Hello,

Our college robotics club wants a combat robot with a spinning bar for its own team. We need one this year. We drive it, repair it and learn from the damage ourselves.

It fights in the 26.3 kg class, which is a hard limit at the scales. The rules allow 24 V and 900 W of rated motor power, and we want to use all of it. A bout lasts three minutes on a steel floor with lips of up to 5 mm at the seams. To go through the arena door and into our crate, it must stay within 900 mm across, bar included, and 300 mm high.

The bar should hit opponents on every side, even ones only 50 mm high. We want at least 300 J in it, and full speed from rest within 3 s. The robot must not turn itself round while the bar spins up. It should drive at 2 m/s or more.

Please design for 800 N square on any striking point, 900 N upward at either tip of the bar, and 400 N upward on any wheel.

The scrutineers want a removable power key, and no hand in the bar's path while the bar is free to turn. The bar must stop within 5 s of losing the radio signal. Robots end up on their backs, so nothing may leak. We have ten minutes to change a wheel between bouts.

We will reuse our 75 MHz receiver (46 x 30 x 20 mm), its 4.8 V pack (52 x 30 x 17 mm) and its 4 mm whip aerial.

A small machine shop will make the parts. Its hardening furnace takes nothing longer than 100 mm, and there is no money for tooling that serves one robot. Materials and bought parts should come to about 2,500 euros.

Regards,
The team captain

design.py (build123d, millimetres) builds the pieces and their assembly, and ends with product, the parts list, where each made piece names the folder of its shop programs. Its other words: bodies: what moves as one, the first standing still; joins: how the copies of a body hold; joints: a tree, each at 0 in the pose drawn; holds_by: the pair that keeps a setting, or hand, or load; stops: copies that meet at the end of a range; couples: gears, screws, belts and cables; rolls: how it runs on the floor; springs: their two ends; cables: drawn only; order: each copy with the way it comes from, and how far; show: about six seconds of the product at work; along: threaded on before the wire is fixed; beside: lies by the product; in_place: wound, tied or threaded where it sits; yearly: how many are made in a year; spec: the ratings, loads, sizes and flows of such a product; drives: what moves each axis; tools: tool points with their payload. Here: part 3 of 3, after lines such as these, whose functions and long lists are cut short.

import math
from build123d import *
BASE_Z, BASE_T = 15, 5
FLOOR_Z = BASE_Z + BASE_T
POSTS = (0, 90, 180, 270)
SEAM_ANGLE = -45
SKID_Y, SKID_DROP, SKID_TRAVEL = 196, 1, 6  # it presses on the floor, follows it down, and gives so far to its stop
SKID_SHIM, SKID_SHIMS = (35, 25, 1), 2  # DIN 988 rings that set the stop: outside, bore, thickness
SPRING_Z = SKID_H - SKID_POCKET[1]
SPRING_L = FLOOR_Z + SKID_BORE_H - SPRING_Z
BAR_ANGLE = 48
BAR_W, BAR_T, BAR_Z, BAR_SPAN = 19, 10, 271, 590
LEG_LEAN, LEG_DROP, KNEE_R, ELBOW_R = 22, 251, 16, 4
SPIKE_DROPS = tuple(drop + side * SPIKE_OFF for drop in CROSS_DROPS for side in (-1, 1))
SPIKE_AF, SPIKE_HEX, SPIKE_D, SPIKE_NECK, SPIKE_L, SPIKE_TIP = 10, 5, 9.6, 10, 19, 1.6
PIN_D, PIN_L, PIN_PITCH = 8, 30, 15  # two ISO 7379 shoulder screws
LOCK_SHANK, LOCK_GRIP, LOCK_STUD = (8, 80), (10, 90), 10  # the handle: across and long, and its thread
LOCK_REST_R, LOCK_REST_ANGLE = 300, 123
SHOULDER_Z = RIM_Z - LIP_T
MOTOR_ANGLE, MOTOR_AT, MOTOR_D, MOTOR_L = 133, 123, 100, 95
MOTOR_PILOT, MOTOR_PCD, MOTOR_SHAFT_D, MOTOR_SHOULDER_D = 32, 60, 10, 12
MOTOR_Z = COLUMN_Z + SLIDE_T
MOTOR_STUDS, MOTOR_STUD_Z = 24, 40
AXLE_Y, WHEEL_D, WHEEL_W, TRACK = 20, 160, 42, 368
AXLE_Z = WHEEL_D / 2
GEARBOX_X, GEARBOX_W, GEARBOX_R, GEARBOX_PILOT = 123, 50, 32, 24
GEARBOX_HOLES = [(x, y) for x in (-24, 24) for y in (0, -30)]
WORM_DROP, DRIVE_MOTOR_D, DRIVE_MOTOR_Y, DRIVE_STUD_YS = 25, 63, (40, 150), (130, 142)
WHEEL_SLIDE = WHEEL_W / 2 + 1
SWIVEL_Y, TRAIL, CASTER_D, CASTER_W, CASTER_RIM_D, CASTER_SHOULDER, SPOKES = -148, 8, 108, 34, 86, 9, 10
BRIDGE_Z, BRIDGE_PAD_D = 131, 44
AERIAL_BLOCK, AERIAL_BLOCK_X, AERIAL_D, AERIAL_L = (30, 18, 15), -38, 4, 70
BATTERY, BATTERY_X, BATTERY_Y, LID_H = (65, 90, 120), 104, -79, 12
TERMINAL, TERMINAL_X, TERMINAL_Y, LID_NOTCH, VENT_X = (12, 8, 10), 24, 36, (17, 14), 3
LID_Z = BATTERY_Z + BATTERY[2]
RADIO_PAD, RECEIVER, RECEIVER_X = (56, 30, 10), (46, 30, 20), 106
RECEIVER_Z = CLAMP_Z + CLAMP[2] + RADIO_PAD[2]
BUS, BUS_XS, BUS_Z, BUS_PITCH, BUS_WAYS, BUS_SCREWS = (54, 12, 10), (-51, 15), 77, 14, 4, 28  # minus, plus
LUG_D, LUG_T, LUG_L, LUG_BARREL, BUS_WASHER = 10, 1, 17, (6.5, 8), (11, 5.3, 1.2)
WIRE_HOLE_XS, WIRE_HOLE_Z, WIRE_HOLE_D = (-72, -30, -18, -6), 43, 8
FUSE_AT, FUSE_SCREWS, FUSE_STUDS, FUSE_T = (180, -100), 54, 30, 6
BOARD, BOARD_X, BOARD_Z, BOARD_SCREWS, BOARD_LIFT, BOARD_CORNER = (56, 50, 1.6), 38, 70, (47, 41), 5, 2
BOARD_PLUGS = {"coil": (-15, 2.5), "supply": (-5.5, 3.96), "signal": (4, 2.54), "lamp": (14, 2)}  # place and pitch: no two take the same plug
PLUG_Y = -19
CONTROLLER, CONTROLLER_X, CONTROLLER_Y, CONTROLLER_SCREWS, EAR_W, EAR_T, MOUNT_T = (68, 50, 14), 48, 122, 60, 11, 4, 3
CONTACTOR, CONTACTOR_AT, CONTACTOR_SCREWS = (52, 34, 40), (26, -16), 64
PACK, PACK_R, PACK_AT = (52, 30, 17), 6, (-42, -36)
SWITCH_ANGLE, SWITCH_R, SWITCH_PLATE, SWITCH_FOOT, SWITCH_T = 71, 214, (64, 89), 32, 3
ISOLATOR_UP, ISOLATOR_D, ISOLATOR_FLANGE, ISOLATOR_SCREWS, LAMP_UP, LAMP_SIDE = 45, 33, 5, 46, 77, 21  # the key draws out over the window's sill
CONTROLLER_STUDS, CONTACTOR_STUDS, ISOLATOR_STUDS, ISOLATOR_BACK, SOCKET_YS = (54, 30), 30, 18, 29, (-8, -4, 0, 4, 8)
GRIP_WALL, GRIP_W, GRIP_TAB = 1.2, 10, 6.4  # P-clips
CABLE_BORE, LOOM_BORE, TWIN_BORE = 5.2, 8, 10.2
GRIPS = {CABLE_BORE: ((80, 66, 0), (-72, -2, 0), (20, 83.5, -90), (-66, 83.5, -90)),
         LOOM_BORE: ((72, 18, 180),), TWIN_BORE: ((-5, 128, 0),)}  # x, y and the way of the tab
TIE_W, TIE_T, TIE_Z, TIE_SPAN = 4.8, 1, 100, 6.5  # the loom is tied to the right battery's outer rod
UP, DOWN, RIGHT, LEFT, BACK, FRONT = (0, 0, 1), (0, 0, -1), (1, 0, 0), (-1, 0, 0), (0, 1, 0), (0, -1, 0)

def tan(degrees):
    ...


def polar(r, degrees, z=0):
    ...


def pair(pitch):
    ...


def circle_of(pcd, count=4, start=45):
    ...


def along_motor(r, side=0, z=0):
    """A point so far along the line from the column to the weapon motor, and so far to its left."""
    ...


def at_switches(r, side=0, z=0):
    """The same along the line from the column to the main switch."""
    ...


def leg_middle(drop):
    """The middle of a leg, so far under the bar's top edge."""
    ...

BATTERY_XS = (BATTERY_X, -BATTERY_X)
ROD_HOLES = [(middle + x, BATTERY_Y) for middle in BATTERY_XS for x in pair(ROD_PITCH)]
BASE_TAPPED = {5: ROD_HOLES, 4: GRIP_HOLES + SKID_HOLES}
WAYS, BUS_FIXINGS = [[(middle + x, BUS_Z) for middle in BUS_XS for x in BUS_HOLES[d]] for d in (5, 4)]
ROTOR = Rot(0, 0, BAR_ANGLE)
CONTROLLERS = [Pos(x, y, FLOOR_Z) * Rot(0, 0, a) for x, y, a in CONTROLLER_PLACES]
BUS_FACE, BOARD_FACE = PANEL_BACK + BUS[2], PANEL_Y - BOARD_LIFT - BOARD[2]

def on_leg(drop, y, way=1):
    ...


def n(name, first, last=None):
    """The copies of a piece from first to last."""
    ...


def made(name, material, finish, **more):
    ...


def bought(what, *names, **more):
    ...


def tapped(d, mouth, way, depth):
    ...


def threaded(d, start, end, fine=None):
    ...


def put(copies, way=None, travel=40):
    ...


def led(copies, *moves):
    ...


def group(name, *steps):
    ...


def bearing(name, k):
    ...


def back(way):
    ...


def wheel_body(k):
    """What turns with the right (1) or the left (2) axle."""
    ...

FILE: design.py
def drive_steps(k, out):
    """One drive is built on the bench and lowered onto the base; its wheel comes up through the base, as it does when it is changed."""
    outer, inner, inward = 2 * k - 1, 2 * k, back(out)
    return [
        group(f"inner bracket {k}", put(f"Axle bracket-{inner}"), put(bearing("Axle", inner), inward)),
        group(f"drive {k}", put(f"Axle bracket-{outer}"), put(bearing("Axle", outer), out), put(f"Axle-{k}", out, 90), put(n("Axle key", outer, inner), UP),
              put([f"Gearbox-{k}", f"Drive motor-{k}", f"Gearbox output-{k}"], inward, 80), put(n("Gearbox screw", 8 * k - 7, 8 * k - 4), out, 60),
              put(f"@inner bracket {k}", inward), put(n("Gearbox screw", 8 * k - 3, 8 * k), inward), put(f"Axle washer-{k}", inward),
              put(f"Axle screw-{k}", inward), put(f"Wheel hub-{k}", out)),
        put(f"@drive {k}", UP, 200), put(n("Bracket screw", 4 * k - 3, 4 * k), DOWN),
        led([f"Drive wheel-{k}", f"Drive tyre-{k}"], (out[0] * WHEEL_SLIDE, 0, 0), (0, 0, -WHEEL_D)), put(f"Wheel bush-{k}", out), put(f"Wheel screw-{k}", out)]


def leg_steps(k, lead):
    """Blades and spikes go onto the leading face of a leg."""
    on_blades, on_bar = (4 * k - 3, 4 * k), (4 * k + 5, 4 * k + 8)
    return [put(n("Cross blade", 2 * k - 1, 2 * k), lead), put(n("Blade screw", 2 * k - 1, 2 * k), back(lead)), put(n("Blade nut", 2 * k - 1, 2 * k), lead),
            put(n("Spike screw", *on_blades) + n("Spike screw", *on_bar), back(lead)), put(n("Spike", *on_blades) + n("Spike", *on_bar), lead)]


AL, SHEET_AL, SHAFT_STEEL, WEAR_STEEL = "aluminium 6061-T6", "aluminium 5052-H32", "alloy steel 42CrMo4", "wear steel 450 HB"
FREE_STEEL, MILD_STEEL = "free-cutting steel 11SMnPb30", "mild steel S235"
WEAPON_MOTOR = "brushed DC motor 24 V 400 W 3000 rpm, 100 x 95"
GEARMOTOR = "right-angle gear motor 24 V 250 W 10:1, 320 rpm, hollow output 12 mm"
BATTERY_TYPE = "sealed AGM lead-acid motorcycle battery 12 V 4 Ah, 90 x 65 x 120"
FUSE_TYPE = "strip fuse 60 A 32 V in its covered holder"
ISOLATOR_TYPE = "battery isolator switch 24 V 100 A with removable key"
LOWEST_POINT = tuple((ROTOR * on_leg(SPIKE_DROPS[-1], BAR_T / 2 + SPIKE_L)).position)
OUTWARD, TO_MOTOR, LEADING = polar(1, SWITCH_ANGLE), polar(1, MOTOR_ANGLE), polar(1, BAR_ANGLE + 90)


def lead(d, finish, *corners):
    """A cable on the frame from corner to corner, bent at each with a radius of 3.3 diameters."""
    points = [Vector(corner) for corner in corners]
    ways = [(b - a).normalized() for a, b in zip(points, points[1:])]
    through = [(points[0], ways[0])]
    for point, before, after in zip(points[1:], ways, ways[1:]):
        short = 3.3 * d * tan(before.get_angle(after) / 2)
        through += [(point - before * short, before), (point + after * short, after)]
    through.append((points[-1], ways[-1]))
    return {"d": d, "finish": finish, "through": [["frame", [round(v, 2) for v in p], [round(v, 3) for v in way]] for p, way in through]}


def plug(name, pin=0):
    """A pad of the radio switch board: pin -1 is the left of two, 1 the right."""
    x, pitch = BOARD_PLUGS[name]
    return (BOARD_X + x + pin * pitch / 2, BOARD_FACE, BOARD_Z + PLUG_Y)


def off(point, x=0, y=0, z=0):
    return (point[0] + x, point[1] + y, point[2] + z)


def clipped(bore, k, *ys, aside=0):
    """Corners on the line through a P-clip whose cable runs along y."""
    return [(GRIPS[bore][k][0] + aside, y, FLOOR_Z + GRIP_WALL + bore / 2) for y in ys]


def from_bus(k):
    """Down from the k-th lug, and out of the cover."""
    x, y = WAYS[k][0], BUS_FACE + LUG_BARREL[0] / 2
    return [(x, y, BUS_Z - LUG_L), (x, y, WIRE_HOLE_Z)]

def on_controller(k, x, y=0, z=0):
    """A point over the right (0), the left (1) or the weapon's (2) controller, by the places of its terminals."""
    return tuple((CONTROLLERS[k] * Pos(x * CONTROLLER_STUDS[0] / 2, y * CONTROLLER_STUDS[1] / 2, MOUNT_T + CONTROLLER[2] + 4 + z)).position)


def strand(k):
    """The corners of the k-th lead of the loom: six lie round the one in the middle."""
    points = [Vector(corner) for corner in LOOM]
    ways = [(b - a).normalized() for a, b in zip(points, points[1:])]
    aside, corners = Vector(polar(SERVO * bool(k), 60 * k)), []
    for point, before, after in zip(points, ways[:1] + ways, ways + ways[-1:]):
        slide = aside.dot(before + after) / before.dot(before + after)
        corners.append(tuple(point + aside - before * slide))
        aside -= (before + after) * slide
    return corners


def from_receiver(socket, k):
    """Out of a socket and down into the loom."""
    start, (first, *rest) = (RECEIVER_X + RECEIVER[0] / 2 + 3, BATTERY_Y + SOCKET_YS[socket], LOOM[0][2]), strand(k)
    return [start, (first[0], *start[1:]), *rest]


def motor_leads(k, side):
    """From the right (0, 1) or the left (1, -1) controller to its motor."""
    top = AXLE_Z - WORM_DROP + DRIVE_MOTOR_D / 2 + 5
    near, far = on_controller(k, 1, -side), on_controller(k, 1, side)
    brushes = [(side * (GEARBOX_X - 2), AXLE_Y + y, top) for y in DRIVE_STUD_YS]
    return [lead(BRANCH, RED, near, (side * 86, near[1] + 4, 62), (side * 94, 138, top), brushes[0]),
            lead(BRANCH, BLUE, far, (side * 86, far[1] + 6, 62), (side * 94, 158, top), brushes[1])]


RED, BLACK, ORANGE, BLUE = "#c8404c rubber", "black rubber", "#e09a78 plastic", "blue rubber"
MAIN, BRANCH, SERVO, THIN, FINE = 5, 4, 2.5, 1.6, 1.3  # 6 mm2, 4 mm2, three-core radio lead, 0.5 mm2, 24 AWG for JST XH and PH contacts
POLES = [[(x + TERMINAL_X, BATTERY_Y + y, LID_Z) for y in pair(2 * TERMINAL_Y)] for x in BATTERY_XS]  # right, left; plus, minus
FUSE_IN, FUSE_OUT = [(FUSE_AT[0] - 2.5, FUSE_AT[1] + y, FLOOR_Z + FUSE_T + 9) for y in pair(FUSE_STUDS)]
SWITCH_IN, SWITCH_OUT = [at_switches(SWITCH_R - ISOLATOR_BACK, y, FLOOR_Z + ISOLATOR_UP) for y in pair(ISOLATOR_STUDS)]
CONTACT_OUT, CONTACT_IN = [(CONTACTOR_AT[0] + x, CONTACTOR_AT[1] + 9, FLOOR_Z + CONTACTOR[2] + 8.5) for x in pair(CONTACTOR_STUDS)]
COIL = [(CONTACTOR_AT[0] + x, CONTACTOR_AT[1] - 11, FLOOR_Z + CONTACTOR[2] + 7) for x in pair(10)]
BRUSHES = [along_motor(MOTOR_AT + r, -MOTOR_D / 2 - 10, MOTOR_Z + MOTOR_STUD_Z) for r in pair(MOTOR_STUDS)]
LAMP_TABS = [at_switches(SWITCH_R - 21, LAMP_SIDE + y, FLOOR_Z + LAMP_UP) for y in pair(4)]
TOGGLE_TABS = [at_switches(SWITCH_R - SWITCH_T - 15, y - LAMP_SIDE, FLOOR_Z + LAMP_UP) for y in pair(9)]
CHARGE_TAB = at_switches(SWITCH_R - 13, 0, FLOOR_Z + LAMP_UP)
SIGNALS = [on_controller(k, 1.07, 0, -2) for k in range(len(CONTROLLERS))]
TIED = (ROD_HOLES[1][0] + TIE_SPAN, BATTERY_Y)
LOOM = [(156, BATTERY_Y, RECEIVER_Z + RECEIVER[2] / 2), (156, BATTERY_Y, 146), (*TIED, 120), (*TIED, 64), (143, -28, 38), (72, -28, 38),
        *clipped(LOOM_BORE, 0, -4, 40)]
CROSSING = [(GRIPS[CABLE_BORE][2][1], FLOOR_Z + GRIP_WALL + CABLE_BORE / 2 + z) for z in pair(SERVO)]  # y, z of the two leads that cross the floor

# Rails, sources and loads
#   24 V: two sealed batteries in series, 60 A fuse, key isolator, plus bar; back by the minus bar. The isolator cuts all three motors.
#   The batteries give a bout's mean of 16 A for 6 minutes, and all three motors' 900 W for 2. The peak, 75 A for a second, pulls them down to 19 V.
#     Weapon motor, 21 A: plus bar, contactor, its own 60 A controller, in 6 mm2. The controller holds it to 42 A, which is the 12 N m peak,
#     cuts out when the bar is held, and brakes it when the pulses fail. The contactor is a second stop, and carries no starting surge.
#     Each drive motor, 13 A (17 A as its tyre slips, held to 40 A): its own 60 A reversing controller, which also brakes it, in 4 mm2.
#     Contactor coil, 0.3 A, and power lamp: from the radio switch board, behind its 1 A fuse, in 24 AWG; a diode lies across the coil.
#   4.8 V, 0.1 A: receiver pack, charge socket, toggle switch, receiver, whose four leads reach the three controllers and the board.
# Each lead ends in a crimped lug or a plug, drawn at the bars only, and a radio lead has three cores
CABLES = [
    lead(MAIN, RED, POLES[0][0], (144, -104, 160), (154, -92, 140), (146, -88, 112), (150, -90, 70), (156, FUSE_IN[1], FUSE_IN[2]), FUSE_IN),
    lead(MAIN, RED, FUSE_OUT, (156, FUSE_OUT[1], FUSE_OUT[2]), (150, -22.5, 24), *clipped(CABLE_BORE, 0, -22.5, 78), (88, 98, 24), (88, 142, 24),
         (86, 162, 56), SWITCH_IN),
    lead(MAIN, RED, *from_bus(5), (8, 150, 43), (30, 168, 56), SWITCH_OUT),
    lead(MAIN, BLACK, POLES[1][0], (-66, -114, 160), (20, -99, 164), (70, -46, 162), (114, -43, 160), POLES[0][1]),
    lead(MAIN, BLACK, *from_bus(0), (-72, 30, 43), *clipped(CABLE_BORE, 1, 14, -23.5), (-118, -23.5, 24), (-118, -31, 70),
         (-116, -31, 168), POLES[1][1]),
    lead(MAIN, RED, *from_bus(4), (-6, 22, 43), (14, 9, 58), (41, 12, 68.5), CONTACT_IN),
    lead(MAIN, RED, CONTACT_OUT, (-8, 0, 68.5), (-18, 18, 43), (-18, 64, 43), *clipped(TWIN_BORE, 0, 96, 146, aside=MAIN / 2), (-20, 168, 46),
         (-30, 208, 54), on_controller(2, -1, -1)),
    lead(MAIN, BLACK, *from_bus(2), (-12, 88, 34), *clipped(TWIN_BORE, 0, 106, 146, aside=-MAIN / 2), (-26, 168, 40), (-32, 186, 48), on_controller(2, -1, 1)),
    lead(MAIN, BLACK, on_controller(2, 1, 1), on_controller(2, 1, 1, 30), (-56, 200, 140), off(BRUSHES[1], 26, 26), BRUSHES[1]),
    lead(MAIN, RED, on_controller(2, 1, -1), on_controller(2, 1, -1, 30), (-46, 204, 140), off(BRUSHES[0], 36, 36), BRUSHES[0]),
    lead(BRANCH, RED, *from_bus(7), (26, 92, 48), on_controller(0, -1, -1)),
    lead(BRANCH, BLACK, *from_bus(3), (0, 104, 53), (16, 128, 54), on_controller(0, -1, 1)),
    lead(BRANCH, BLACK, *from_bus(1), (-28, 94, 52), on_controller(1, -1, 1)),
    lead(BRANCH, RED, *from_bus(6), (20, 88, 47), (6, 108, 64), (-16, 128, 58), on_controller(1, -1, -1)),
    *motor_leads(0, 1), *motor_leads(1, -1),
    lead(THIN, RED, off(CONTACT_IN, z=2), (36, 4, 76), off(plug("supply", -1), y=-22, z=20), off(plug("supply", -1), y=-22), plug("supply", -1)),
    lead(THIN, BLACK, *from_bus(3), (-30, 30, 43), (-20, 24, 34), (30, 24, 34), off(plug("supply", 1), y=-20), plug("supply", 1)),
    *[lead(FINE, colour, plug("coil", pin), off(plug("coil", pin), y=-20), off(plug("coil", pin), y=-26, z=25), off(tab, z=9), tab)
      for pin, colour, tab in ((-1, RED, COIL[0]), (1, BLACK, COIL[1]))],
    *[lead(FINE, colour, plug("lamp", pin), off(plug("lamp", pin), y=-22), (62 + 2 * pin, -2, 54), *strand(k)[-2:], (69 + pin, 88, 66),
           (46 + pin, 160, 88), tab) for pin, colour, k, tab in ((-1, RED, 2, LAMP_TABS[1]), (1, BLACK, 1, LAMP_TABS[0]))],
    lead(SERVO, RED, (PACK_AT[0], PACK_AT[1] + PACK[0] / 2, 38), (PACK_AT[0], 6, 38), (-24, 7, 21.5), off(strand(3)[-2], y=7), strand(3)[-1],
         (71, 92, 62), (64, 166, 90), CHARGE_TAB),
    lead(SERVO, RED, CHARGE_TAB, at_switches(SWITCH_R - 34, 0, FLOOR_Z + LAMP_UP - 6), at_switches(SWITCH_R - 34, -19, FLOOR_Z + LAMP_UP), TOGGLE_TABS[1]),
    lead(SERVO, RED, *from_receiver(2, 0), (76, 92, 62), (82, 156, 90), TOGGLE_TABS[0]),
    lead(SERVO, ORANGE, *from_receiver(3, 6), (76, 76, 31), (91, 100, 30), off(SIGNALS[0], x=14), SIGNALS[0]),
    lead(SERVO, ORANGE, *from_receiver(1, 4), (70, *CROSSING[0]), (-90, *CROSSING[0]), off(SIGNALS[1], x=-13), SIGNALS[1]),
    # The weapon's signal lead runs down the right battery's front, and back between its case and its inner rod
    lead(SERVO, BLACK, from_receiver(0, 5)[0], (142, -87, 175), (142, -104, 170), (113, -108, 154), (113, -127, 153), (113, -127, 136), (96, -127, 96),
         (90, -128, 66), (70, -128, 35), (70, -98, 42), (70, -62, 42), (67, -34, 35), (67, -23, 22), (73, -13, 22), *strand(5)[-2:],
         (74, *CROSSING[1]), (-94, *CROSSING[1]), (-94, 166, 22), (-113, 186, 22), off(SIGNALS[2], x=-14), SIGNALS[2]),
    lead(SERVO, ORANGE, *from_receiver(4, 3)[:-2], (62, 8, 40), off(plug("signal"), y=-26), plug("signal")),
    lead(THIN, BLACK, (RECEIVER_X - RECEIVER[0] / 2, BATTERY_Y, 174), (40, -88, 178), (0, -108, 173), (-30, -124, 155),
         (AERIAL_BLOCK_X, SWIVEL_Y + AERIAL_D / 2, 150)),
]

product = {
    "name": "Combat robot",
    "yearly": 1,
    "pieces": {
        **made("Base plate", AL, "aluminium", threads=[tapped(d, (x, y, BASE_T), DOWN, BASE_T) for d, holes in BASE_TAPPED.items() for x, y in holes]),
        **made("Drum wall", SHEET_AL, "aluminium"), **made("Seam strap", SHEET_AL, "aluminium"),
        **made("Top plate", AL, "aluminium"), **made("Rim clip", AL, "aluminium"), **made("Skid", "HDPE", "black plastic"),
        **made("Skid housing", AL, "aluminium"), **made("Skid spring", "spring steel", "steel"), **made("Lock pin", AL, "red paint"),
        **made("Lock handle", FREE_STEEL, "steel", threads=[threaded(6, 0, -LOCK_STUD)]),
        **made("Bar", WEAR_STEEL, "steel"), **made("Cross blade", WEAR_STEEL, "steel"), **made("Spike", SHAFT_STEEL, "steel"),
        **made("Weapon shaft", SHAFT_STEEL, "blackened steel"), **made("Column", AL, "aluminium"), **made("Outer spacer", AL, "aluminium"),
        **made("Inner spacer", FREE_STEEL, "steel"), **made("Pulley spacer", FREE_STEEL, "steel"), **made("Pulley washer", FREE_STEEL, "blackened steel"),
        **made("Weapon pulley", AL, "black anodised aluminium"), **made("Motor pulley", FREE_STEEL, "blackened steel"),
        **made("Deck", AL, "aluminium"), **made("Pillar", AL, "aluminium"),
        **made("Motor plate", SHEET_AL, "aluminium"), **made("Tension block", AL, "aluminium"),
        **made("Axle bracket", AL, "aluminium"), **made("Axle", SHAFT_STEEL, "steel"), **made("Wheel hub", "aluminium 7075-T6", "aluminium"),
        **made("Axle washer", FREE_STEEL, "blackened steel"), **made("Wheel bush", FREE_STEEL, "blackened steel"),
        **made("Caster bridge", MILD_STEEL, "zinc steel"), **made("Caster fork", MILD_STEEL, "zinc steel"), **made("Swivel housing", AL, "aluminium"),
        **made("Swivel outer spacer", AL, "aluminium"), **made("Swivel inner spacer", FREE_STEEL, "steel"), **made("Crown spacer", FREE_STEEL, "steel"),
        **made("Kingpin", SHAFT_STEEL, "steel"), **made("Swivel cap", AL, "aluminium"), **made("Caster spacer", FREE_STEEL, "steel"),
        **made("Fork spacer", FREE_STEEL, "steel"), **made("Aerial block", AL, "aluminium"),
        **made("Battery tray", "HDPE", "black plastic"), **made("Battery clamp", AL, "aluminium"), **made("Clamp pad", "rubber", "black rubber"),
        "Receiver pad": {"folder": "radio_pad", "material": "foam", "finish": "#d0b030 foam"},
        "Pack pad": {"folder": "radio_pad", "material": "foam", "finish": "black foam"},
        **made("Panel", "phenolic laminate", "#6b4030 plastic"), **made("Panel foot", AL, "aluminium"), **made("Bus bar", "copper", "copper"),
        **made("Bus cover", "HDPE", "black plastic"), **made("Controller pad", "rubber", "black rubber"), **made("Switch bracket", SHEET_AL, "aluminium"),
        **made("Radio switch board", "FR4", "green plastic"),

        **bought(WEAPON_MOTOR, "Weapon motor", finish="black paint", material="steel", grams=1900,
                 threads=[tapped(6, (x, y, 0), UP, 11) for x, y in circle_of(MOTOR_PCD)]),
        **bought(WEAPON_MOTOR, "Weapon motor shaft", finish="steel", material="steel", grams=700),
        **bought("ribbed V-belt 6 PJ 559", "Belt", finish="black rubber", material="rubber", grams=30),
        **bought(GEARMOTOR, "Gearbox", finish="aluminium", material="aluminium", grams=480,
                 threads=[tapped(5, (side * GEARBOX_W / 2, y, z), (-side, 0, 0), 12) for side in (-1, 1) for y, z in GEARBOX_HOLES]),
        **bought(GEARMOTOR, "Drive motor", finish="black paint", material="steel", grams=1200),
        **bought(GEARMOTOR, "Gearbox output", finish="steel", material="steel", grams=170),
        **bought("mower wheel 160 x 42, bore 12.7", "Drive wheel", finish="#e4e6e4 plastic", material="PP", grams=130),
        **bought("mower wheel 160 x 42, bore 12.7", "Drive tyre", finish="black rubber", material="rubber", grams=330),
        **bought("spoked wheel 108 x 34 with bearing seats", "Caster wheel", finish="#b8b0a0 plastic", material="PP", grams=80),
        **bought("spoked wheel 108 x 34 with bearing seats", "Caster tyre", finish="#303034 rubber", material="rubber", grams=110),
        **bought(BATTERY_TYPE, "Right battery case", finish="#8c9cb8 plastic", material="PP", grams=1510),
        **bought(BATTERY_TYPE, "Left battery case", finish="#303440 plastic", material="PP", grams=1510),
        **bought(BATTERY_TYPE, "Battery lid", finish="black plastic", material="PP", grams=70),
        **bought(BATTERY_TYPE, "Battery terminal", finish="zinc steel", material="brass", grams=10),
        **bought(BATTERY_TYPE, "Battery vent", finish="#c83038 plastic", material="PP", grams=1),
        **bought("reversing speed controller 24 V 60 A with brake, set current limit, stall cut-out and fan", "Speed controller",
                 finish="#25282c plastic", material="ABS", grams=115),
        **bought("contactor 24 V 80 A, coil 24 V 7 W", "Contactor", finish="#303030 plastic", material="PA6-GF30", grams=190),
        **bought(FUSE_TYPE, "Fuse", finish="black plastic", material="PA6-GF30", grams=35),
        **bought(FUSE_TYPE, "Fuse cover", finish="black plastic", material="PA6-GF30", grams=4),
        **bought("crimp ring lug 4 to 6 mm2, M5", "Ring lug", finish="tin", material="copper", grams=2),
        **bought("conical spring washer DIN 6796 M5", "Terminal washer", finish="zinc steel", material="spring steel", grams=0.7),
        **bought("nylon screw M4x12", "Bus screw", finish="white plastic", material="PA6", grams=0.2, threads=[threaded(4, 0, -12)]),
        **bought("shoulder screw ISO 7379 8 x 30, M6, 12.9", "Bar screw", finish="blackened steel", material="steel", grams=19,
                 threads=[threaded(6, -PIN_L, -PIN_L - 11)]),
        **bought(ISOLATOR_TYPE, "Isolator", finish="black plastic", material="PA6-GF30", grams=75),
        **bought(ISOLATOR_TYPE, "Isolator key", finish="red plastic", material="PA6-GF30", grams=5),
        **bought("LED panel lamp 24 V 0.5 W", "Power lamp", finish="green plastic", material="PC", grams=4, threads=[threaded(8, 0, -12, 1)]),
        **bought("toggle switch 28 V 3 A", "Radio toggle", finish="chrome", material="brass", grams=5, threads=[threaded(6, 0, 8, 0.75)]),
        **bought("radio control receiver 75 MHz, PCM with failsafe, 4.8 V", "Receiver", finish="black plastic", material="ABS", grams=35),
        **bought("NiCd receiver pack 4.8 V 600 mAh", "Receiver pack", finish="#30343c plastic", material="PVC", grams=80),
        **bought("base-loaded whip aerial 75 MHz", "Aerial", finish="#b0b8c8 plastic", material="PVC", grams=4),
        **bought("nylon spacer 6 x 3.2 x 5", "Board spacer", finish="white plastic", material="PA6", grams=0.1),
        **bought("wedge-lock washer pair DIN 25201 M8", "Lock washer", finish="zinc steel", material="steel", grams=1.5),
        **bought("shim ring DIN 988 25 x 35 x 1", "Skid shim", finish="steel", material="steel", grams=3.7),
        **bought("P-clip for 5 mm cable", "Cable clip", finish="black plastic", material="PA6", grams=1),
        **bought("P-clip for 8 mm cable", "Loom clip", finish="black plastic", material="PA6", grams=1),
        **bought("P-clip for 10 mm cable", "Twin clip", finish="black plastic", material="PA6", grams=1),
        **bought("cable tie 4.8 x 100", "Cable tie", finish="#c8a060 plastic", material="PA6", grams=0.5),
        **bought("hook-and-loop strap 10 x 200", "Receiver strap", "Pack strap", finish="black fabric", material="fabric", grams=1.5),
        **bought("parallel key DIN 6885 A 3x3x20", "Motor key", finish="steel", material="steel C45", grams=1.4),
        **bought("parallel key DIN 6885 A 6x6x20", "Pulley key", finish="steel", material="steel C45", grams=5),
        **bought("parallel key DIN 6885 A 4x4x14", "Axle key", finish="steel", material="steel C45", grams=2),
        **bought("BEARING 6004", "Main bearing outer", "Main bearing inner"), **bought("BEARING 6001", "Axle bearing outer", "Axle bearing inner"),
        **bought("BEARING 6900", "Swivel bearing outer", "Swivel bearing inner"), **bought("BEARING 608", "Caster bearing outer", "Caster bearing inner"),
        **bought("ISO7380 M4x8", "Clip screw"), **bought("ISO7380 M4x12", "Bridge screw"), **bought("ISO7380 M4x20", "Unit screw"),
        **bought("ISO7380 M4x10", "Housing screw"), **bought("ISO7380 M4x35", "Cover screw"), **bought("ISO7380 M5x10", "Terminal screw"),
        **bought("ISO7380 M5x16", "Foot screw", "Panel screw", "Isolator screw"), **bought("ISO7380 M6x25", "Wheel screw", finish="blackened steel"),
        **bought("ISO7380 M6x12", "Column top screw", "Motor screw", "Axle screw", finish="blackened steel"),
        **bought("ISO7380 M6x16", "Rim screw", "Top screw", "Bracket screw", finish="zinc steel"),
        **bought("ISO7380 M6x18", "Base screw", finish="zinc steel"), **bought("ISO7380 M6x20", "Swivel screw", finish="zinc steel"),
        **bought("ISO7380 M8x20", "Pulley screw", "Pillar screw"), **bought("ISO7380 M6x60", "Skid screw"), **bought("ISO7380 M8x60", "Caster axle"),
        **bought("ISO4762 M3x16", "Board screw"), **bought("ISO4762 M5x16", "Block screw", "Gearbox screw"),
        **bought("ISO4762 M6x12", "Slide screw"), **bought("ISO4762 M6x14", "Column foot screw"), **bought("ISO4762 M6x35", "Jack screw"),
        **bought("ISO10642 M5x16", "Spike screw", finish="zinc steel"), **bought("ISO10642 M5x25", "Blade screw", finish="zinc steel"),
        **bought("ISO4026 M5x6", "Pulley set screw"), **bought("ISO4026 M4x6", "Aerial set screw"), **bought("ROD M5x150", "Tie rod"),
        **bought("ISO10511 M3", "Board nut"), **bought("ISO10511 M4", "Unit nut", "Cover nut"),
        **bought("ISO7040 M5", "Blade nut", "Clamp nut", "Foot nut", "Panel nut", "Isolator nut", "Tray nut"),
        **bought("ISO7040 M6", "Rim nut", "Base nut", "Top nut", "Bar nut", "Jack nut", "Skid nut"), **bought("ISO7040 M8", "Caster nut"),
        **bought("ISO4035 M8x1", "Lamp nut", "Socket nut"), **bought("ISO4035 M6x0.75", "Toggle nut"),
        **bought("JACK 5.5x2.1", "Charge socket"), **bought("ISO7089 M6", "Slide washer", "Bar washer"),
    },
    "bodies": {
        "frame": ["Base plate-1"],
        "rotor": ["Weapon shaft-1", "Bar-1", *n("Bar screw", 1, 2), *n("Bar washer", 1, 2), *n("Bar nut", 1, 2), *n("Cross blade", 1, 4),
                  *n("Blade screw", 1, 4), *n("Blade nut", 1, 4), *n("Spike", 1, 16), *n("Spike screw", 1, 16), *n("Main bearing inner", 1, 2),
                  "Inner spacer-1", "Pulley spacer-1", "Pulley key-1", "Weapon pulley-1", "Pulley washer-1", "Lock washer-1", "Pulley screw-1"],
        "armature": ["Weapon motor shaft-1", "Motor pulley-1", "Motor key-1", "Pulley set screw-1"],
        "right wheel": wheel_body(1),
        "left wheel": wheel_body(2),
        "fork": ["Caster fork-1", "Kingpin-1", "Crown spacer-1", *n("Swivel bearing inner", 1, 2), "Swivel inner spacer-1", "Swivel cap-1", "Swivel screw-1",
                 "Caster axle-1", "Caster nut-1", *n("Fork spacer", 1, 2), *n("Caster bearing inner", 1, 2), "Caster spacer-1"],
        "caster wheel": ["Caster wheel-1", "Caster tyre-1", *n("Caster bearing outer", 1, 2)],
        "key": ["Isolator key-1"],
        "skid": ["Skid-1", "Skid screw-1", *n("Skid nut", 1, 2), *n("Skid shim", 1, SKID_SHIMS)],
    },
    "joins": [
        # The beads over the seam and round the straps are left undressed, and aren't drawn
        *[[strap, "Drum wall-1", "weld"] for strap in n("Seam strap", 1, 2)],
        *[[ring, "Column-1", "press"] for ring in n("Main bearing outer", 1, 2)],
        *[[ring, "Weapon shaft-1", "press"] for ring in n("Main bearing inner", 1, 2)],
        *[[f"Axle bearing outer-{k}", f"Axle bracket-{k}", "press"] for k in range(1, 5)],
        *[[f"Axle bearing inner-{2 * k - 1}", f"Axle-{k}", "press"] for k in (1, 2)],
        *[[ring, "Swivel housing-1", "press"] for ring in n("Swivel bearing outer", 1, 2)],
        *[[ring, "Caster wheel-1", "press"] for ring in n("Caster bearing outer", 1, 2)],
        # Medium thread locker goes on these, which turn, and on every other screw and rod in a tapped hole
        *[[f"Spike screw-{k}", f"Spike-{k}", "glue"] for k in range(1, 17)],
        *[[f"{name}-{k}", f"Axle-{k}", "glue"] for name in ("Axle screw", "Wheel screw") for k in (1, 2)],
        ["Pulley screw-1", "Weapon shaft-1", "glue"], ["Pulley set screw-1", "Motor pulley-1", "glue"], ["Swivel screw-1", "Kingpin-1", "glue"],
        # The skid's shims lie on its top, shut in by its housing.
        *[[shim, under, "rests"] for shim, under in zip(n("Skid shim", 1, SKID_SHIMS), ["Skid-1", *n("Skid shim", 1, SKID_SHIMS)])],
        # The clamps' rubber is self-adhesive, and so is the radio's foam, on both faces.
        *[[f"Clamp pad-{k}", f"Battery clamp-{(k + 1) // 2}", "glue"] for k in range(1, 5)],
        ["Receiver pad-1", "Battery clamp-1", "glue"], ["Receiver-1", "Receiver pad-1", "glue"],
        ["Pack pad-1", "Base plate-1", "glue"], ["Receiver pack-1", "Pack pad-1", "glue"],
        ["Receiver strap-1", "Battery clamp-1", "tie"], ["Pack strap-1", "Base plate-1", "tie"], ["Cable tie-1", "Tie rod-2", "tie"],
    ],
    "joints": [
        {"name": "weapon", "type": "hinge", "on": "frame", "moves": "rotor", "at": [0, 0, SHOULDER_Z], "axis": UP},
        {"name": "weapon motor", "type": "hinge", "on": "frame", "moves": "armature", "at": along_motor(MOTOR_AT, 0, MOTOR_Z), "axis": UP},
        {"name": "right wheel", "type": "hinge", "on": "frame", "moves": "right wheel", "at": [TRACK / 2, AXLE_Y, AXLE_Z], "axis": RIGHT},
        {"name": "left wheel", "type": "hinge", "on": "frame", "moves": "left wheel", "at": [-TRACK / 2, AXLE_Y, AXLE_Z], "axis": RIGHT},
        {"name": "caster swivel", "type": "hinge", "on": "frame", "moves": "fork", "at": [0, SWIVEL_Y, BRIDGE_Z], "axis": UP},
        {"name": "caster wheel", "type": "hinge", "on": "fork", "moves": "caster wheel", "at": [0, SWIVEL_Y + TRAIL, CASTER_D / 2], "axis": RIGHT},
        # Off at 0, where the key also pulls out, and on at 90
        {"name": "main switch", "type": "hinge", "on": "frame", "moves": "key", "at": at_switches(SWITCH_R, 0, FLOOR_Z + ISOLATOR_UP), "axis": OUTWARD,
         "range": [0, 90], "holds_by": ["Isolator-1", "Isolator key-1"]},
        {"name": "skid", "type": "slide", "on": "frame", "moves": "skid", "at": [0, SKID_Y, FLOOR_Z], "axis": UP, "range": [-SKID_DROP, SKID_TRAVEL]},
    ],
    "stops": [{"joint": "skid", "at": -SKID_DROP, "between": ["Skid nut-2", "Skid housing-1"]},
              {"joint": "skid", "at": SKID_TRAVEL, "between": [f"Skid shim-{SKID_SHIMS}", "Skid housing-1"]}],
    "springs": [{"copy": "Skid spring-1", "from": ["frame", [0, SKID_Y, SPRING_Z + SPRING_L]], "to": ["skid", [0, SKID_Y, SPRING_Z]]}],
    # The lock pin is out, as it is in a fight. It stays in while the key is turned, on or off.
    # After a bout the free bar must first be turned to its slots, by a rod that is still to be worked out, and not by hand.
    "beside": ["Lock pin-1", "Lock handle-1"],
    "couples": [{"follows": "weapon motor", "drive": "weapon", "between": ["Motor pulley-1", "Weapon pulley-1"], "belt": "Belt-1"}],
    "drives": [
        {"joint": "weapon", "by": ["Weapon motor-1", "Weapon motor shaft-1"], "rated": 6, "peak": 12, "speed": 3600},
        {"joint": "right wheel", "by": ["Gearbox-1", "Gearbox output-1"], "rated": 6, "peak": 18, "speed": 1920},
        {"joint": "left wheel", "by": ["Gearbox-2", "Gearbox output-2"], "rated": 6, "peak": 18, "speed": 1920},
    ],
    "tools": [{"on": "Spike-12", "at": LOWEST_POINT, "payload_kg": 0}],
    "rolls": {"along": FRONT, "wheels": [["right wheel", "Drive tyre-1"], ["left wheel", "Drive tyre-2"], ["caster wheel", "Caster tyre-1"]]},
    "cables": CABLES,
    "order": [
        put("Base plate-1"),
        group("skid", put("Skid-1"), put("Skid screw-1", DOWN, 70), put("Skid nut-1", UP, 50), put("Skid spring-1", UP, 50),
              *[put(shim, UP) for shim in n("Skid shim", 1, SKID_SHIMS)], put("Skid housing-1", UP, 50), put("Skid nut-2", UP)),
        put("@skid", UP), put(n("Housing screw", 1, 4), UP, 60),
        put([*n("Cable clip", 1, 4), "Loom clip-1", "Twin clip-1"], UP), put(n("Clip screw", 1, 6), UP),
        *drive_steps(1, RIGHT), *drive_steps(2, LEFT),

        group("swivel", put("Swivel housing-1"), put(bearing("Swivel", 1), DOWN), put("Swivel outer spacer-1", DOWN), put("Swivel inner spacer-1", DOWN),
              put(bearing("Swivel", 2), DOWN)),
        group("caster wheel", put(["Caster wheel-1", "Caster tyre-1"]), put(bearing("Caster", 1), RIGHT), put("Caster spacer-1", LEFT),
              put(bearing("Caster", 2), LEFT)),
        group("fork", put("Caster fork-1"), put("Kingpin-1", DOWN, 130), put("Crown spacer-1", UP, 60), put("@caster wheel", DOWN, 120),
              put(n("Fork spacer", 1, 2), DOWN, 80), put("Caster axle-1", RIGHT, 70), put("Caster nut-1", LEFT)),
        group("caster", put("Caster bridge-1"), put("@swivel", UP), put("Aerial block-1", UP), put(n("Bridge screw", 1, 6), DOWN, 130), put("Aerial-1", UP),
              put("Aerial set screw-1", FRONT), put("@fork", DOWN, 160), put("Swivel cap-1", UP), put("Swivel screw-1", UP)),
        put("@caster", UP, 200), put(n("Base screw", 5, 8), DOWN), put(n("Base nut", 5, 8), UP),

        group("panel", put("Panel-1"), put("Panel foot-1", FRONT), put(n("Panel screw", 1, 2), FRONT), put(n("Panel nut", 1, 2), BACK),
              put(n("Bus bar", 1, 2), BACK), put(n("Bus screw", 1, 4), FRONT), put(n("Ring lug", 1, 8), BACK), put(n("Terminal washer", 1, 8), BACK),
              put(n("Terminal screw", 1, 8), BACK),
              put(n("Board spacer", 1, 4), FRONT), put("Radio switch board-1", FRONT), put(n("Board screw", 1, 4), FRONT), put(n("Board nut", 1, 4), BACK),
              put("Bus cover-1", BACK), put(n("Cover screw", 1, 2), BACK), put(n("Cover nut", 1, 2), FRONT)),
        group("switches", put("Switch bracket-1"), put(["Isolator-1", "Isolator key-1"], OUTWARD), put(n("Isolator screw", 1, 2), OUTWARD),
              put(n("Isolator nut", 1, 2), back(OUTWARD)), put("Power lamp-1", OUTWARD), put("Lamp nut-1", back(OUTWARD)),
              put("Charge socket-1", OUTWARD), put("Socket nut-1", back(OUTWARD)), put("Radio toggle-1", back(OUTWARD)), put("Toggle nut-1", OUTWARD)),
        put("@panel", UP, 150), put("@switches", UP, 150), put(n("Foot screw", 1, 4), DOWN),
        led(n("Foot nut", 1, 2), (0, 0, 10), (0, -30, 0), (0, 0, 170)), led(n("Foot nut", 3, 4), (0, 0, 12), polar(-12, SWITCH_ANGLE), (0, 0, 170)),
        put(n("Controller pad", 1, 3), UP, 150), put([*n("Speed controller", 1, 3), "Contactor-1", "Fuse-1"], UP, 150),
        put(n("Unit screw", 1, 10), DOWN), put(n("Unit nut", 1, 10), UP, 150), put("Fuse cover-1", UP, 150),
        put("Pack pad-1", UP, 150), put("Receiver pack-1", UP, 150), {"put": ["Pack strap-1"], "in_place": "tied"},
        put(n("Pillar", 1, 3), UP, 170), put(n("Pillar screw", 1, 3), DOWN),

        group("motor", put(["Weapon motor-1", "Weapon motor shaft-1"]), put("Motor plate-1", DOWN, 70), put(n("Motor screw", 1, 4), DOWN),
              put("Motor key-1", TO_MOTOR), put("Motor pulley-1", DOWN), put("Pulley set screw-1", TO_MOTOR)),
        group("weapon drive", put("Column-1"), put(bearing("Main", 1), DOWN, 110), put("Outer spacer-1", DOWN, 100), put("Inner spacer-1", DOWN, 100),
              put(bearing("Main", 2), DOWN), put("Weapon shaft-1", UP, 140), put("Pulley spacer-1", DOWN), put("Pulley key-1", polar(1, BAR_ANGLE)),
              put("Deck-1", DOWN, 90), put(n("Column foot screw", 1, 4), DOWN), put("Weapon pulley-1", DOWN), put("Pulley washer-1", DOWN),
              put("Lock washer-1", DOWN), put("Pulley screw-1", DOWN),
              put("Tension block-1", UP), put(n("Block screw", 1, 2), DOWN), put("@motor", UP, 170),
              # The belt is endless, and is looped on from below with the motor slid in
              {"put": ["Belt-1"], "in_place": "wound"}, put("Jack nut-1", UP, 100), put("Jack screw-1", TO_MOTOR, 50),
              put(n("Slide washer", 1, 4), UP, 140), put(n("Slide screw", 1, 4), UP, 150)),
        put(n("Battery tray", 1, 2), UP, 200), put(n("Tie rod", 1, 4), UP, 200), put(n("Tray nut", 1, 4), UP, 200),
        put("@weapon drive", UP, 200), put(n("Pillar screw", 4, 6), UP, 160),

        *[put([f"{side} battery case-1", f"Battery lid-{k}", f"Battery vent-{k}", *n("Battery terminal", 2 * k - 1, 2 * k)], UP, 260)
          for k, side in ((1, "Right"), (2, "Left"))],
        put(n("Clamp pad", 1, 4), UP, 130), put(n("Battery clamp", 1, 2), UP, 130), put(n("Clamp nut", 1, 4), UP, 130),
        put("Receiver pad-1", UP, 130), put("Receiver-1", UP, 130), {"put": ["Receiver strap-1", "Cable tie-1"], "in_place": "tied"},

        group("drum", put("Drum wall-1"), put(n("Seam strap", 1, 2), polar(1, SEAM_ANGLE)),
              *[put([f"{name}-{k + 1}", f"{name}-{k + 5}"], polar(way, a)) for k, a in enumerate(POSTS)
                for name, way in (("Rim clip", -1), ("Rim screw", 1), ("Rim nut", -1))]),
        put("@drum", UP, 270), put(n("Base screw", 1, 4), DOWN),
        *[led(n("Base nut", k + 1), (0, 0, 14), polar(40, a + 90), (0, 0, 240)) for k, a in enumerate(POSTS)],
        put("Top plate-1", UP), put(n("Column top screw", 1, 4), UP), put(n("Top screw", 1, 4), UP),
        *[led(n("Top nut", k + 1), (0, 0, -14), polar(95, a + 98), (0, 0, 80)) for k, a in enumerate(POSTS)],

        group("bar", put("Bar-1"), *leg_steps(1, LEADING), *leg_steps(2, back(LEADING))),
        put("@bar", UP, 270), put(n("Bar screw", 1, 2), back(LEADING), 50), put(n("Bar washer", 1, 2), LEADING), put(n("Bar nut", 1, 2), LEADING),
        put("Lock pin-1", polar(1, LOCK_REST_ANGLE)), put("Lock handle-1", polar(1, LOCK_REST_ANGLE + 90)),
    ],
    "show": [
        {"move": {"main switch": 90}, "seconds": 0.5},
        {"move": {"weapon": 360}, "seconds": 1.2},
        {"move": {"weapon": 1800, "roll": 500}, "seconds": 2, "steady": True},
        {"move": {"weapon": 2520, "caster swivel": 180}, "seconds": 1, "steady": True},
        {"move": {"weapon": 3600, "roll": 0}, "seconds": 1.5, "steady": True},
    ],
    "spec": {"grams": 25800, "volts": 24, "watts": 900, "run_hours": 0.05,
             # The drives' peaks, a hit as hard as the bar passes on without a set, a leg kicked up by the floor, and the caster over a seam
             "loads": [{"joint": "weapon", "newton_metres": 12}, {"joint": "right wheel", "newton_metres": 18}, {"joint": "left wheel", "newton_metres": 18},
                       {"on": "Spike-12", "newtons": 800, "way": back(LEADING), "at": LOWEST_POINT},
                       {"on": "Bar-1", "newtons": 900, "way": UP, "at": polar(leg_middle(LEG_DROP), BAR_ANGLE, BAR_Z - LEG_DROP)},
                       {"on": "Caster axle-1", "newtons": 400, "way": UP}]},
}
